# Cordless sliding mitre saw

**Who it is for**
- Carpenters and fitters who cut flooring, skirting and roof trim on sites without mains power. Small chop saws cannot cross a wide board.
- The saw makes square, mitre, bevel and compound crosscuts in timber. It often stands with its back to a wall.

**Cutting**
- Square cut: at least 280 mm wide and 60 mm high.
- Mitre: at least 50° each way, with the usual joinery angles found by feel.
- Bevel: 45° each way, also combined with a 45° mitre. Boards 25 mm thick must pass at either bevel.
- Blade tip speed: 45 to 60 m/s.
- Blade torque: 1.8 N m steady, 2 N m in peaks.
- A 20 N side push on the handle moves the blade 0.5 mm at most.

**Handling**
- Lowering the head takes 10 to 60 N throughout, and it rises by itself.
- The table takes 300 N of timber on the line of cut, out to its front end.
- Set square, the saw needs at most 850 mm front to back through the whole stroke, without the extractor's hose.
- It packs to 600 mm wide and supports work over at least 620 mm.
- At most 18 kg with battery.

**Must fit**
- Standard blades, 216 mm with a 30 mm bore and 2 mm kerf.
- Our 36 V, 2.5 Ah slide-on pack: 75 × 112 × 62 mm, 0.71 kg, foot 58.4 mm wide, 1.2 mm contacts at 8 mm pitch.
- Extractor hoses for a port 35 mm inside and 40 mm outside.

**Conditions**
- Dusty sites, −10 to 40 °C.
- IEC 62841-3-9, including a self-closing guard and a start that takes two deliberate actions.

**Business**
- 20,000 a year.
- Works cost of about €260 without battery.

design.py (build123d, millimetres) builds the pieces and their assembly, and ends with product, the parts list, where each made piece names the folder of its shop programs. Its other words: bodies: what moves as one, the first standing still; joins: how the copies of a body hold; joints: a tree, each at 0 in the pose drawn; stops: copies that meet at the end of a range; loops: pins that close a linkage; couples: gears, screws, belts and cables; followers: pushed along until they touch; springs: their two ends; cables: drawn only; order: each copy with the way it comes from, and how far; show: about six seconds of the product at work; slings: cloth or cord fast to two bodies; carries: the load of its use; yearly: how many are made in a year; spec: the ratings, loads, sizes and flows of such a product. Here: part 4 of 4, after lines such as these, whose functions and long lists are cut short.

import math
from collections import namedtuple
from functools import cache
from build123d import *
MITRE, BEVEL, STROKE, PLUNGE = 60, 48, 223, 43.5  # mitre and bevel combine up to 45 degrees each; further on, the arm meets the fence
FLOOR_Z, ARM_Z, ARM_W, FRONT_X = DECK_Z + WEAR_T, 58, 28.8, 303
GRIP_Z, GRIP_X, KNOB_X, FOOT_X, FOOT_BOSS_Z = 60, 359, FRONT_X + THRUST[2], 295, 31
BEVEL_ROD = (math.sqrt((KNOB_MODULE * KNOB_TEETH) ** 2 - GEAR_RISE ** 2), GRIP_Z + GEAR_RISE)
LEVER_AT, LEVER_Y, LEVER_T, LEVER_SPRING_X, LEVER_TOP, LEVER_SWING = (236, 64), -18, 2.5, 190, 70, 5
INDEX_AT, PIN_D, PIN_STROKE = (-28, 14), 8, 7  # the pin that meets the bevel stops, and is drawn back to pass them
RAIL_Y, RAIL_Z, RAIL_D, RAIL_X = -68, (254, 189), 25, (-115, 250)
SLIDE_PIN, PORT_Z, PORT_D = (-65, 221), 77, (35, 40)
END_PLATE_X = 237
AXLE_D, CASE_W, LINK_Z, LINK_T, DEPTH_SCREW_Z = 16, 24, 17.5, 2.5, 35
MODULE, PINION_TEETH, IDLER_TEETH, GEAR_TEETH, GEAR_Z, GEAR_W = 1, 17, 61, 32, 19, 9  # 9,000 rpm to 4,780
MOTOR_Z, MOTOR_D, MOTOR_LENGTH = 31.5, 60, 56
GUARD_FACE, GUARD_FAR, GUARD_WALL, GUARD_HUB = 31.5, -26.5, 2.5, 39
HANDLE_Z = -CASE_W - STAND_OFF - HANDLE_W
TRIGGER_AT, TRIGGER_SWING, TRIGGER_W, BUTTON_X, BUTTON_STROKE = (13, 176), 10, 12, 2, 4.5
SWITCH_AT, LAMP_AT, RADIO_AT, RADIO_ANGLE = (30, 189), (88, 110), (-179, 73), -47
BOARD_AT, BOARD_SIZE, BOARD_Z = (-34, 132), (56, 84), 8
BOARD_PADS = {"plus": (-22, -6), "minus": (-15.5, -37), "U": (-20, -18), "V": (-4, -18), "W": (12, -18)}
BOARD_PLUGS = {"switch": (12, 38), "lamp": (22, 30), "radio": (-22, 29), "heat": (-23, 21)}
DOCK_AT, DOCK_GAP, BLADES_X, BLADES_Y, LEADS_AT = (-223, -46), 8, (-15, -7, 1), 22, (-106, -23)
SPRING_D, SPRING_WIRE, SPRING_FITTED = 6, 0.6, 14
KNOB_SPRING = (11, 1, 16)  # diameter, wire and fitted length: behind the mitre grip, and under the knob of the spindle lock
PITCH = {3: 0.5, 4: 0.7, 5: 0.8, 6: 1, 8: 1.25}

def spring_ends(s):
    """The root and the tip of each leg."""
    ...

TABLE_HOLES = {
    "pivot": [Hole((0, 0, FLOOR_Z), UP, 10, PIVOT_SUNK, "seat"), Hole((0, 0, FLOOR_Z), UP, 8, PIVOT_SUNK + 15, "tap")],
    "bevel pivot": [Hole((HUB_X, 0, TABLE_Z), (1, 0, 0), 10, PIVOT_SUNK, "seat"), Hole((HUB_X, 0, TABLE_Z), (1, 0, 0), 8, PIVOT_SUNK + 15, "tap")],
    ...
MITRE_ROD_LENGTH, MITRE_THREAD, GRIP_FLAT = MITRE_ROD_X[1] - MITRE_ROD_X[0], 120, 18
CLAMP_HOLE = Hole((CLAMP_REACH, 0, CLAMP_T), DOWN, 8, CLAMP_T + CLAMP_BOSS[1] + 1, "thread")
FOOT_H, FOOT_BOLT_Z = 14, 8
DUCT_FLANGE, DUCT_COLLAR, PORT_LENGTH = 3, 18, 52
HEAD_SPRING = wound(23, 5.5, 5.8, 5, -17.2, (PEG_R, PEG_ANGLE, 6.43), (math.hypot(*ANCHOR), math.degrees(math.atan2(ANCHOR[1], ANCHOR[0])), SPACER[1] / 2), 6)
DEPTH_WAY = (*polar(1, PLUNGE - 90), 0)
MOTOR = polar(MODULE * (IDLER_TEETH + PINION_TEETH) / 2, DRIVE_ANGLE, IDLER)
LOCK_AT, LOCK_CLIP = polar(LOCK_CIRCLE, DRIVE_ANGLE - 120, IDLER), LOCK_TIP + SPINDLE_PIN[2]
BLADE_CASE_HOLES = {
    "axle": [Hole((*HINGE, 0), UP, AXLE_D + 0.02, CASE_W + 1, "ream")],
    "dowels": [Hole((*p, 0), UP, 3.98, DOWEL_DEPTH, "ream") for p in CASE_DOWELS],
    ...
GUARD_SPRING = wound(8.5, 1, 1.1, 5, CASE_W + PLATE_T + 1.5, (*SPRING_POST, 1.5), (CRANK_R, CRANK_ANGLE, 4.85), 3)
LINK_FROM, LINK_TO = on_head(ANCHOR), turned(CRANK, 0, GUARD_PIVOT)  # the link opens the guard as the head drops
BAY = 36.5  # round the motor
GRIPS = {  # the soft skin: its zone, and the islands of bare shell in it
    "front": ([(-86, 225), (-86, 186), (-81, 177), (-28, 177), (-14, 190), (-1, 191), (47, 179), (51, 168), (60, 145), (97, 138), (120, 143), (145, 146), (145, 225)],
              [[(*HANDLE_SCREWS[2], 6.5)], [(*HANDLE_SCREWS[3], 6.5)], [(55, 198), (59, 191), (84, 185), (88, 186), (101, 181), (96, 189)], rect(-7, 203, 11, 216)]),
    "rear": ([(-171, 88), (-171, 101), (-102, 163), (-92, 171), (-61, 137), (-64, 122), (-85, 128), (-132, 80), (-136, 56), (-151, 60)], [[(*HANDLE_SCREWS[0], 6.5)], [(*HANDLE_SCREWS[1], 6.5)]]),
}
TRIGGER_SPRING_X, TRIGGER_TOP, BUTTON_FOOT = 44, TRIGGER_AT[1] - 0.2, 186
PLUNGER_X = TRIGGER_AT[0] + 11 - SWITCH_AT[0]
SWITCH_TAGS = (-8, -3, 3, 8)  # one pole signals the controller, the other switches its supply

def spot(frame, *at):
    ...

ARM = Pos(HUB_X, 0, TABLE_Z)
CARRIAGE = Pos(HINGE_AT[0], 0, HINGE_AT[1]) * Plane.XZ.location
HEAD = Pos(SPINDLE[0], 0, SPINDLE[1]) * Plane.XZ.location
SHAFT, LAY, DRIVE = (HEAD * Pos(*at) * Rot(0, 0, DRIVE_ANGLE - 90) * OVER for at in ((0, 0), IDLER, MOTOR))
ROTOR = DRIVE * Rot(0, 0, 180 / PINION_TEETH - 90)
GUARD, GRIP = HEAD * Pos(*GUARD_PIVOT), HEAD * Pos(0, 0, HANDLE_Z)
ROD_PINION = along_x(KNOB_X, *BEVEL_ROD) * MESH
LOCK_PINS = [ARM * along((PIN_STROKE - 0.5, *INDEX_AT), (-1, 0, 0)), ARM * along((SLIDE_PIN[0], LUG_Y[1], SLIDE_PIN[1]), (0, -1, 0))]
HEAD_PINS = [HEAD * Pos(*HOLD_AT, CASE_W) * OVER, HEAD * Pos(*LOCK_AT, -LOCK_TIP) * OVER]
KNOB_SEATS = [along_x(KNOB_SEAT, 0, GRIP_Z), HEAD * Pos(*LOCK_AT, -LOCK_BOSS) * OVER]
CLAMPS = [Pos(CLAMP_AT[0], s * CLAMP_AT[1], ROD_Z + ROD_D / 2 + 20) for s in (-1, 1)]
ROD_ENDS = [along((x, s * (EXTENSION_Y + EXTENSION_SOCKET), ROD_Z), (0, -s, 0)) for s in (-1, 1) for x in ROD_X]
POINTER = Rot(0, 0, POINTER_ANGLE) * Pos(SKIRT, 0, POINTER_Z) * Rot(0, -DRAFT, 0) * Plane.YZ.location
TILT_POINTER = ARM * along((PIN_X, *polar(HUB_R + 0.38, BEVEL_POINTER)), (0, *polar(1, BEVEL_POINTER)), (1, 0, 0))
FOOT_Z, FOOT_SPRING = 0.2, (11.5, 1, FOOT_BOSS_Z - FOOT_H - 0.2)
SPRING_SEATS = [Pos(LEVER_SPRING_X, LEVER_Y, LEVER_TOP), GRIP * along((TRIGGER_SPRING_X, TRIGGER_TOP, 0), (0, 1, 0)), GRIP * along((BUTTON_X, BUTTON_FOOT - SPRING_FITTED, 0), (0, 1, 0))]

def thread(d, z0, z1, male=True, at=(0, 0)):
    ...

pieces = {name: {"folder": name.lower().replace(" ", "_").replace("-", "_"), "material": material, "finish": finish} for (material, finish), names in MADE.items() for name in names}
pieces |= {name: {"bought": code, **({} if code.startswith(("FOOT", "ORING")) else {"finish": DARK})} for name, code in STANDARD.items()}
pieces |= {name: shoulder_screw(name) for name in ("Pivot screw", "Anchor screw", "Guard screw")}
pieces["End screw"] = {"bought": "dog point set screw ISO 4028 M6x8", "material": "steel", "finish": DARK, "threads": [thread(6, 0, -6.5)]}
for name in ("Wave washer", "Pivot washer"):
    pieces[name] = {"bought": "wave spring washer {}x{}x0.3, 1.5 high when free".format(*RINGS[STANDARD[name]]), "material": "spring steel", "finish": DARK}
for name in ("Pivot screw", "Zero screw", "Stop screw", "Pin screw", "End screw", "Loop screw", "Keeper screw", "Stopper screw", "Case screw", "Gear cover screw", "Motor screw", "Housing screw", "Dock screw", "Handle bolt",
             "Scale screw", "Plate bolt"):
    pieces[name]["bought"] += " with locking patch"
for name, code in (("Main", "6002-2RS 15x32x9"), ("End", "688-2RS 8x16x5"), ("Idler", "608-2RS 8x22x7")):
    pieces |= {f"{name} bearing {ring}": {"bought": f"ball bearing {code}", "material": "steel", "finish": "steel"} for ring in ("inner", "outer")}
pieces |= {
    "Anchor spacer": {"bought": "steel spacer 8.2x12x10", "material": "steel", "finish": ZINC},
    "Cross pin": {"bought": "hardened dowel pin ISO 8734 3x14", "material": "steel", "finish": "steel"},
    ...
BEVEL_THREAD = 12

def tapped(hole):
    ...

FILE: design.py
for name, planned in {"Mitre rod": thread(8, MITRE_ROD_LENGTH - MITRE_THREAD, MITRE_ROD_LENGTH), "Turntable": tapped(TABLE_HOLES["mitre rod"][0]),
                      "Bevel rod": thread(8, 0, BEVEL_THREAD), "Clamp plate": tapped(CLAMP_HOLE), "Blade case": tapped(BLADE_CASE_HOLES["depth"][0])}.items():
    pieces[name]["threads"] = [planned]

X, Y, Z = [1, 0, 0], [0, 1, 0], [0, 0, 1]
BACK, LEFT, BELOW = [-1, 0, 0], [0, -1, 0], [0, 0, -1]


def copies(*names):
    """"Pad-1:4" stands for Pad-1 to Pad-4, and a bare name for its first copy."""
    out = []
    for name in names:
        stem, _, numbers = name.rpartition("-") if name[-1].isdigit() else (name, "", "1")
        out += [f"{stem}-{k}" for k in range(int(numbers.split(":")[0]), int(numbers.split(":")[-1]) + 1)]
    return out


def put(names, way=None, travel=40, **more):
    return {"put": [names] if names[0] == "@" else copies(*names.split(", ")), **({"from": list(way), "travel": travel} if way else {}), **more}


def group(name, *steps):
    return {"group": name, "steps": list(steps)}


def joined(how, *pairs):
    return [[a, *copies(b), how] for names, b in pairs for a in copies(names)]


def joint(name, kind, on, moves, at, axis, span=None, **more):
    return {"name": name, "type": kind, "on": on, "moves": moves, "at": list(at), "axis": list(axis), **({"range": span} if span else {}), **more}


def stop(name, at, a, b):
    return {"joint": name, "at": at, "between": copies(a, b)}


def spring(name, a, start, b, end):
    return {"copy": copies(name)[0], "from": [a, start], "to": [b, end]}


def way(frame, *direction):
    return list((frame * Pos(*direction)).position - frame.position)


CABLE_BEND = 3.5  # diameters

def cable(d, colour, *points):
    """Straight from place to place in the handle, with an arc at each corner."""
    places = [Vector(p) for p in points]
    legs = [(b - a).normalized() for a, b in zip(places, places[1:])]
    through = [(places[0], legs[0])]
    for p, a, b in zip(places[1:], legs, legs[1:]):
        r, half = CABLE_BEND * d, math.radians(a.get_angle(b) / 2)
        crown = [(p + (b - a).normalized() * (r / math.cos(half) - r), (a + b).normalized())]
        through += [(p - a * r * math.tan(half), a), *crown * (half > 0.3), (p + b * r * math.tan(half), b)]
    return {"d": d, "finish": f"{colour} rubber", "through": [["head", spot(GRIP, *p), way(GRIP, *w)] for p, w in [*through, (places[-1], legs[-1])]]}


def to_board(at, dx=0, rise=16):
    return [(BOARD_AT[0] + at[0] + dx, BOARD_AT[1] + at[1], z - BOARD_Z) for z in (rise, 1.6)]


def from_terminal(x, tag, lane, hole, level):
    """Along the channel of the dock, into the handle and round the motor. tag, lane, hole: how far off the middle it lies there."""
    y, z = DOCK_AT[1] + BLADES_Y, -CASE_W - 2.8 - HANDLE_Z
    return [(DOCK_AT[0] - x, y + tag, z), (DOCK_AT[0] + 20, y + lane, z), (DOCK_AT[0] + 40, y + 0.7 * lane, z), *((LEADS_AT[0] + hole[0], LEADS_AT[1] + hole[1], h) for h in (z, level - 13)),
            *((*p, level) for p in [(-124, 8), (-118, 62), *PAST_MOTOR])]


PAST_MOTOR = [(-98, 90), (-85, 105), (-66, 112)]
MOTOR_LEADS = [[(MOTOR[0] + x, MOTOR[1] + y, 0) for y in (MOTOR_D / 2, BAY + 11 - x / 2)] for x in (-2.8, 0, 2.8)]
cables = [
    cable(3, "red", *from_terminal(BLADES_X[2], 5, 6.5, (2, 1.6), 12), *to_board(BOARD_PADS["plus"], rise=20)),
    cable(3, "black", *from_terminal(BLADES_X[0], 0, -1, (2, -1.6), 8.5), *to_board(BOARD_PADS["minus"], rise=17)),
    cable(1.2, "white", *from_terminal(BLADES_X[1], -4.4, -6, (-1.5, -3.2), 5), *to_board(BOARD_PLUGS["heat"])),
    *(cable(2.8, "black", *lead, *to_board(BOARD_PADS[phase])) for lead, phase in zip(MOTOR_LEADS, "UVW")),
    *(cable(1.2, "blue", *((SWITCH_AT[0] + x, SWITCH_AT[1] + 8.5, z) for z in (0, 10 + s)), (14, 195, 10 + s), (4, 181, 10 + s), *to_board(BOARD_PLUGS["switch"], s)) for x, s in zip(SWITCH_TAGS, (-3, -1, 1, 3))),
    *(cable(1.2, "yellow", (LAMP_AT[0] + 1.27 * s, LAMP_AT[1] + 4, 0), (LAMP_AT[0] - 6, 117, s), (20, 116, s), (-4, 124, 3 + s), *to_board(BOARD_PLUGS["lamp"], s)) for s in (-1, 1)),
    *(cable(1.2, "grey", (RADIO_AT[0] + s, RADIO_AT[1], 10), (-164, 59, 4 + s), (-134, 55, 2 + s), *((*p, 1 + s) for p in PAST_MOTOR), *to_board(BOARD_PLUGS["radio"], s)) for s in (-1, 1)),
]

HEAD_LEGS, GUARD_LEGS = ([spot(frame, *tip) for _, tip in spring_ends(s)] for frame, s in ((CARRIAGE, HEAD_SPRING), (GUARD, GUARD_SPRING)))
UNDO = 180  # half a turn frees a lock

bodies = {
    "base": copies("Base"),
    "left extension": copies("Left extension", "Extension rod-1:2", "Rod screw-1:2"),
    "right extension": copies("Right extension", "Extension rod-3:4", "Rod screw-3:4"),
    "left clamp": copies("Round knob-1", "Knob bolt-3"),
    "right clamp": copies("Round knob-2", "Knob bolt-4"),
    "table": copies("Turntable", "Pivot screw-1:2", "Pivot washer-1:2", "Kerf strip-1:2", "Kerf screw-1:6", "Mitre pointer", "Mitre pointer screw", "Clamp plate", "Lever pin", "Return spring-1", "Keeper washer", "Keeper screw",
                    "Foot spring", "Hub cover", "Hub cover screw", "Bevel scale", "Zero screw", "Stop screw-1:2", "Thrust bearing"),
    "foot": copies("Front foot", "Foot bolt"),
    "mitre grip": copies("Mitre rod", "Mitre grip"),
    "detent": copies("Detent lever", "Thumb pad"),
    "bevel knob": copies("Bevel knob", "Knob spring-1"),
    "bevel rod": copies("Bevel rod", "Rod pinion", "Cross pin"),
    "arm": copies("Arm", "Upper rail", "Lower rail", "Bumper-1:2", "End plate", "End screw-1:2", "Pin screw-1:2", "Bevel pointer", "Bevel pointer screw", "Duct", "Duct screw-1:2", "Hood"),
    "index pin": copies("Index pin", "Pin ring-1", "Pin knob-1"),
    "slide pin": copies("Lock pin", "Pin ring-2", "Pin knob-2"),
    "carriage": copies("Carriage", "Linear bearing-1:3", "Axle", "Axle clip", "Wave washer", "Spring sleeve", "Head spring", "Anchor screw", "Anchor spacer", "Anchor washer", "Anchor nut", "Stopper", "Stopper screw"),
    "head": copies("Blade case", "Gear case", "Case screw-1:5", "Case dowel-1:2", "Knob spring-2", "Top cover", "Depth screw", "Depth nut", "Gear cover", "Gear cover screw-1:3", "Gear cover dowel", "Main bearing outer", "End bearing outer",
                   "Idler pin", "Idler bearing inner", "Guard nut", "Chute lip",
                   "Motor", "Motor screw-1:2", "Motor housing", "Housing screw-1:2", "Centre plate", "Plate washer", "Plate bolt", "Spring post", "Guard spring", "Guard screw", "Chute", "Chute screw-1:2", "Elbow", "Hose",
                   "Left shell", "Right shell", "Left front grip", "Right front grip", "Left rear grip", "Right rear grip", "Handle screw-1:6", "Trigger pin", "Return spring-2:3", "Switch", "Lamp", "Radio module",
                   "Controller", "Board screw-1:4", "Dock", "Terminal-1:3", "Dock screw-1:2", "Handle bolt-1:3", "Battery"),
    "hold-down pin": copies("Hold-down pin", "Pin ring-3", "Pin clip-1", "Pin knob-3"),
    "spindle lock pin": copies("Spindle lock pin", "Pin clip-2", "Pin knob-4"),
    "idler": copies("Idler", "Idler bearing outer"),
    "spindle": copies("Spindle", "Main bearing inner", "End bearing inner", "Gear key", "Gear", "Inner flange", "Blade", "Outer flange", "Blade bolt"),
    "rotor": copies("Motor shaft", "Pinion key", "Pinion"),
    "guard": copies("Guard", "Guard cheek", "Link pin"),
    "link": copies("Link"),
    "trigger": copies("Trigger"),
    "button": copies("Lock-off button"),
    "plunger": copies("Switch plunger"),
}

joints = [
    *[joint(f"{side} clamp", "screw", "base", f"{side} clamp", at.position, Z, [0, UNDO], pitch=PITCH[5]) for side, at in zip(("left", "right"), CLAMPS)],
    *[joint(f"{side} extension", "slide", "base", f"{side} extension", ROD_ENDS[2 * k].position, (LEFT, Y)[k], [0, 80], comes_out=True, after={f"{side} clamp": UNDO},
            holds_by=copies(f"Knob bolt-{3 + k}", f"Extension rod-{2 + 2 * k}")) for k, side in enumerate(("left", "right"))],
    joint("mitre", "hinge", "base", "table", (0, 0, FLOOR_Z), Z, [-MITRE, MITRE], after={"mitre lock": UNDO, "detent": LEVER_SWING}, holds_by=copies("Mitre rod", "Base")),
    joint("mitre lock", "screw", "table", "mitre grip", (FOOT_X, 0, GRIP_Z), X, [0, UNDO], pitch=PITCH[8]),
    joint("foot", "screw", "table", "foot", (FOOT_X, 0, FOOT_BOSS_Z), Z, [0, 720], pitch=PITCH[8]),
    joint("detent", "hinge", "table", "detent", (LEVER_AT[0], LEVER_Y, LEVER_AT[1]), Y, [0, LEVER_SWING]),
    joint("bevel lock", "hinge", "table", "bevel knob", (KNOB_X, 0, GRIP_Z), X, [0, UNDO]),
    joint("bevel rod", "screw", "table", "bevel rod", (KNOB_X, *BEVEL_ROD), X, pitch=-PITCH[8], span=[-UNDO, 0]),
    joint("bevel", "hinge", "table", "arm", ARM.position, X, [-BEVEL, BEVEL], after={"bevel lock": UNDO, "index": PIN_STROKE}, holds_by=copies("Clamp plate", "Arm")),
    joint("index", "slide", "arm", "index pin", LOCK_PINS[0].position, BACK, [0, PIN_STROKE], holds_by=copies("Pin ring-1", "Arm")),
    joint("slide lock", "slide", "arm", "slide pin", LOCK_PINS[1].position, Y, [0, PIN_STROKE], after={"slide": STROKE}, holds_by=copies("Pin ring-2", "Arm")),
    joint("slide", "slide", "arm", "carriage", spot(ARM, END_PLATE_X - 40, RAIL_Y, RAIL_Z[0]), BACK, [0, STROKE]),
    joint("plunge", "hinge", "carriage", "head", CARRIAGE.position, Y, [0, PLUNGE]),
    joint("hold-down", "slide", "head", "hold-down pin", HEAD_PINS[0].position, LEFT, [0, PIN_STROKE], after={"plunge": PLUNGE}, holds_by=copies("Pin ring-3", "Gear case")),
    joint("spindle lock", "slide", "head", "spindle lock pin", HEAD_PINS[1].position, LEFT, [0, LOCK_CLIP - GEAR_Z - GEAR_W]),
    joint("guard", "hinge", "head", "guard", spot(GUARD, 0, 0, GUARD_FACE), LEFT),
    joint("link", "hinge", "carriage", "link", spot(HEAD, *LINK_FROM, LINK_Z), Y),
    joint("motor", "hinge", "head", "rotor", spot(DRIVE, 0, 0, MOTOR_Z), Y),
    joint("idler", "hinge", "head", "idler", spot(LAY, 0, 0, GEAR_Z), LEFT),
    joint("blade", "hinge", "head", "spindle", HEAD.position, Y),
    joint("lock-off", "slide", "head", "button", spot(GRIP, BUTTON_X, BUTTON_FOOT), BELOW, [0, BUTTON_STROKE]),
    joint("trigger", "hinge", "head", "trigger", spot(GRIP, *TRIGGER_AT), LEFT, [0, TRIGGER_SWING], after={"lock-off": BUTTON_STROKE}),
    joint("switch", "slide", "head", "plunger", spot(GRIP, SWITCH_AT[0] + PLUNGER_X, SWITCH_AT[1]), Z, [0, 2.4]),
]

order = [
    put("Base"), put("Pad-1:4", BELOW), put("Wear plate", Z, 70), put("Mitre scale", Z, 70), put("Scale screw-1:3", Z), put("Stabiliser", BACK), put("Loop screw-1:2", Z),
    group("table", put("Turntable"), group("detent", put("Detent lever"), put("Thumb pad", X, 50), put("Return spring-1", Z)), put("@detent", BELOW, 60),
          put("Lever pin", LEFT), put("Keeper washer", BELOW), put("Keeper screw", BELOW),
          group("foot", put("Foot bolt"), put("Front foot", BELOW), put("Foot spring", Z)), put("@foot", BELOW), put("Bevel scale", way(TILT_POINTER, 0, 0, 1)),
          *[put(name, -Vector(h.along), 25) for name, h in zip(("Zero screw", "Stop screw-1", "Stop screw-2"), TABLE_HOLES["stops"])],
          put("Mitre pointer", way(POINTER, 0, 0, 1)), put("Mitre pointer screw", way(POINTER, 0, 0, 1)), put("Hub cover", Z), put("Hub cover screw", Z)),
    put("@table", Z, 100), put("Pivot washer-1", BELOW), put("Pivot screw-1", BELOW),
    group("arm", put("Arm"), put("Upper rail", X, 60), put("Lower rail", X, 60), put("Bumper-1", X, 340),
          group("carriage", put("Carriage"), put("Axle", LEFT, 100), put("Linear bearing-1", X, 90), put("Linear bearing-2:3", X, 60), put("Stopper", LEFT), put("Stopper screw", Z, 12)),
          put("@carriage", X, 110), put("Bumper-2", X), put("End plate", X), put("End screw-1:2", Y),
          *[step for k, pin, out, side in ((1, "Index pin", BACK, LEFT), (2, "Lock pin", LEFT, X)) for step in (
              group(f"pin {k}", put(pin), put(f"Pin ring-{k}", [-v for v in out]), put(f"Pin knob-{k}", out)), put(f"@pin {k}", out, 80), put(f"Pin screw-{k}", side, 15))],
          put("Duct", X, 70), put("Duct screw-1:2", X), put("Hood", X)),
    put("@arm", BACK, 30), put("Clamp plate", BACK, 70), put("Pivot washer-2", BACK, 70), put("Pivot screw-2", BACK, 80), put("Bevel pointer", way(TILT_POINTER, 0, 0, 1), 15), put("Bevel pointer screw", way(TILT_POINTER, 0, 0, 1), 15),
    group("bevel rod", put("Bevel rod"), put("Rod pinion", X), put("Cross pin", way(ROD_PINION, -1, 0, 0)), put("Thrust bearing", BACK, 500)), put("@bevel rod", X, 520), put("Bevel knob", X, 60), put("Knob spring-1", X, 60),
    group("mitre lock", put("Mitre rod"), put("Mitre grip", X, 60)), put("@mitre lock", X, 280),
    put("Kerf strip-1:2", Z, 20), put("Kerf screw-1:6", Z, 20), put("Fence", path=[[0, 0, 3], [400, 0, 0]]), put("Fence bolt-1:4", Z),
    *[step for k, knob, out in ((1, "Wing knob-1", BACK), (2, "Wing knob-2", BACK)) for step in (group(knob, put(f"Knob bolt-{k}"), put(knob, out)), put("@" + knob, out))],
    *[step for k, side, out in ((0, "Left", LEFT), (1, "Right", Y)) for step in (
        group(side, put(f"{side} extension"), put(f"Extension rod-{2 * k + 1}:{2 * k + 2}", [-v for v in out]), put(f"Rod screw-{2 * k + 1}:{2 * k + 2}", out)), put("@" + side, out, 130),
        group(f"{side} knob", put(f"Knob bolt-{3 + k}"), put(f"Round knob-{1 + k}", Z)), put(f"@{side} knob", Z))],
    group("head",
          put("Gear case"), put("Main bearing outer, Main bearing inner", Y),
          group("spindle", put("Spindle"), put("Gear key", way(SHAFT, 1, 0, 0)), put("Gear", Y)), put("@spindle", Y, 50),
          put("Idler pin", Y), group("idler", put("Idler"), put("Idler bearing outer, Idler bearing inner", Y)), put("@idler", Y),
          group("drive", put("Gear cover"), put("End bearing outer, End bearing inner", LEFT), put("Gear cover dowel", LEFT),
                group("spindle lock", put("Spindle lock pin"), put("Pin clip-2", BELOW)), put("@spindle lock", LEFT, 50), put("Knob spring-2", Y), put("Pin knob-4", Y),
                group("motor", put("Motor, Motor shaft"), put("Pinion key", way(ROTOR, 1, 0, 0)), put("Pinion", LEFT)), put("@motor", Y), put("Motor screw-1:2", LEFT), put("Motor housing", Y, 80), put("Housing screw-1:2", Y)),
          put("@drive", Y), put("Gear cover screw-1:3", LEFT), group("chute", put("Chute"), put("Chute lip", LEFT)), put("@chute", LEFT, 50), put("Chute screw-1:2", Y),
          group("hold-down", put("Hold-down pin"), put("Pin ring-3", LEFT), put("Pin knob-3", Y)), put("@hold-down", Y, 70), put("Pin clip-1", BELOW),
          put("Elbow", LEFT), put("Spring sleeve", LEFT, 50), put("Head spring", LEFT, 50),
          put("Inner flange", LEFT), put("Blade", LEFT), put("Outer flange", LEFT), put("Blade bolt", LEFT),
          group("left case", put("Blade case"), put("Case dowel-1:2", Y), put("Top cover", LEFT), group("depth", put("Depth screw"), put("Depth nut", way(HEAD, *DEPTH_WAY))), put("@depth", way(HEAD, *-Vector(DEPTH_WAY)), 20),
                put("Centre plate", LEFT), put("Plate washer", LEFT), put("Plate bolt", LEFT), put("Spring post", LEFT), put("Guard spring", LEFT), put("Guard", LEFT, 60), put("Guard screw", LEFT),
                put("Guard nut", Y), put("Link", Y), put("Link pin", Y)),
          put("@left case", LEFT, 70), put("Case screw-1:5", Y), put("Guard cheek", Y),
          group("dock", put("Dock"), put("Terminal-1:3", Y)), put("@dock", Y), put("Dock screw-1:2", Y),
          group("left shell", put("Left shell"), put("Left front grip, Left rear grip", LEFT), put("Radio module", LEFT)), put("@left shell", Y, 110),
          group("right shell", put("Right shell"), put("Right front grip, Right rear grip", Y), put("Controller", LEFT), put("Board screw-1:4", LEFT), put("Switch, Switch plunger", LEFT), put("Trigger pin", LEFT),
                put("Trigger", LEFT), put("Lock-off button", LEFT), put("Return spring-2:3", LEFT), put("Lamp", LEFT)),
          put("@right shell", Y, 110), put("Handle bolt-1:3", Y, 70), put("Handle screw-1:6", LEFT)),  # the leads of motor and dock are soldered on before the shells close
    put("Wave washer", Y, 70), put("@head", Y, 150), put("Axle clip", BELOW), put("Anchor screw", LEFT, 60), put("Anchor spacer", Y, 22), put("Anchor washer", Y, 15), put("Anchor nut", Y, 15),
    put("Hose", in_place="threaded"),  # it is bent to its place and plugged in at both ends
    put("Battery", path=[[0, 0, -100], [0, 90, 0]]),
]

product = {
    "name": "Cordless sliding compound mitre saw",
    "yearly": 20000,
    "pieces": pieces,
    "bodies": bodies,
    "joins": [
        *joined("glue", ("Pad-1:4", "Base"), ("Bevel scale", "Turntable"), ("Lamp", "Right shell"), ("Pinion", "Motor shaft"), ("Linear bearing-1:3", "Carriage"),
                ("Top cover", "Blade case"), ("Guard cheek", "Guard")),
        *joined("overmould", ("Wing knob-1", "Knob bolt-1"), ("Wing knob-2", "Knob bolt-2"), ("Round knob-1", "Knob bolt-3"), ("Round knob-2", "Knob bolt-4"), ("Front foot", "Foot bolt"),
                ("Mitre grip", "Mitre rod"), ("Thumb pad", "Detent lever"), ("Chute lip", "Chute"), *(("Dock", terminal) for terminal in copies("Terminal-1:3")),
                *((f"{side} {which} grip", f"{side} shell") for side in ("Left", "Right") for which in GRIPS)),
        *joined("press", ("Cross pin", "Rod pinion"), ("Lever pin", "Turntable"), ("Upper rail", "Arm"), ("Bumper-1:2", "Upper rail"), ("Lower rail", "Arm"), ("Pin knob-1", "Index pin"), ("Pin knob-2", "Lock pin"),
                ("Pin knob-3", "Hold-down pin"), ("Pin knob-4", "Spindle lock pin"), ("Case dowel-1:2", "Blade case"),
                ("Hose", "Elbow"), ("Axle", "Carriage"), ("Gear cover dowel", "Gear cover"), ("Idler pin", "Gear case"), ("Idler bearing outer", "Idler"),
                ("Main bearing outer", "Gear case"), ("End bearing outer", "Gear cover"), ("Main bearing inner", "Spindle"), ("End bearing inner", "Spindle"), ("Gear", "Spindle"),
                ("Spring post", "Centre plate"), ("Link pin", "Guard")),
        *joined("weld", ("Hood", "Duct")),  # ultrasonic
        *joined("snap", ("Battery", "Dock"), ("Radio module", "Left shell")),
    ],
    "joints": joints,
    "stops": [
        *(stop("mitre", s * MITRE, "Turntable", "Base") for s in (-1, 1)), *(stop("bevel", s * BEVEL, "Arm", "Bevel rod") for s in (-1, 1)),
        stop("slide", 0, "Carriage", "Bumper-2"), stop("slide", STROKE, "Carriage", "Bumper-1"), stop("plunge", 0, "Blade case", "Carriage"), stop("plunge", PLUNGE, "Depth screw", "Stopper"),
        stop("detent", LEVER_SWING, "Detent lever", "Turntable"), stop("trigger", TRIGGER_SWING, "Trigger", "Left shell"),
    ],
    "loops": [{"between": ["link", "guard"], "at": spot(HEAD, *LINK_TO, LINK_Z), "axis": Y}],  # the guard's spring keeps the pin at the near end of the slot
    "couples": [
        {"follows": "idler", "drive": "motor", "ratio": PINION_TEETH / IDLER_TEETH, "between": copies("Idler", "Pinion")},
        {"follows": "blade", "drive": "idler", "ratio": IDLER_TEETH / GEAR_TEETH, "between": copies("Gear", "Idler")},
        {"follows": "bevel rod", "drive": "bevel lock", "ratio": -1, "between": copies("Rod pinion", "Bevel knob")},
    ],
    "followers": [{"joint": "switch", "between": copies("Switch plunger", "Trigger"), "toward": -1}],
    "slings": [["Hose-1", "arm", "head"]],

    "springs": [
        spring("Head spring", "head", HEAD_LEGS[0], "carriage", HEAD_LEGS[1]),
        spring("Foot spring", "foot", [FOOT_X, 0, FOOT_Z + FOOT_H], "table", [FOOT_X, 0, FOOT_BOSS_Z]),
        *(spring(f"Knob spring-{k + 1}", a, spot(at, 0, 0, 0), b, spot(at, 0, 0, KNOB_SPRING[2])) for k, (at, (a, b)) in enumerate(zip(KNOB_SEATS, (("bevel knob", "mitre grip"), ("head", "spindle lock pin"))))),
        spring("Guard spring", "head", GUARD_LEGS[0], "guard", GUARD_LEGS[1]),
        *(spring(f"Return spring-{k + 1}", a, spot(at, 0, 0, 0), b, spot(at, 0, 0, SPRING_FITTED)) for k, (at, (a, b)) in enumerate(zip(SPRING_SEATS, (("detent", "table"), ("trigger", "head"), ("head", "button"))))),
    ],
    "cables": cables,
    "order": order,
    "carries": [{"on": copies("Turntable"), "newtons": 300}],
    "spec": {
        "size": [702, 551, 557], "grams": 15300, "volts": 36, "watts": 1000,
        "work": [{"drive": "motor", "by": "motor", "out": "blade", "travel": 360 * PINION_TEETH / GEAR_TEETH, "newtons": 1800, "rated": 1060}],
        "flows": [{"of": "air", "in": spot(ARM, DUCT_COLLAR, 0, PORT_Z), "out": spot(ARM, 10 - PORT_LENGTH, 0, PORT_Z), "bore": 30}],
        "loads": [{"joint": "blade", "newton_metres": 2}],
    },
    "show": [
        {"move": {"lock-off": BUTTON_STROKE}, "seconds": 0.3}, {"move": {"trigger": TRIGGER_SWING}, "seconds": 0.3}, {"light": True, "seconds": 0.2},
        {"move": {"plunge": PLUNGE, "motor": 1440}, "seconds": 1.4}, {"move": {"slide": STROKE, "motor": 3600}, "seconds": 1.8, "steady": True},
        {"move": {"trigger": 0, "motor": 3960}, "seconds": 0.4}, {"move": {"plunge": 0, "lock-off": 0}, "seconds": 0.8}, {"move": {"slide": 0}, "seconds": 0.8},
    ],
}
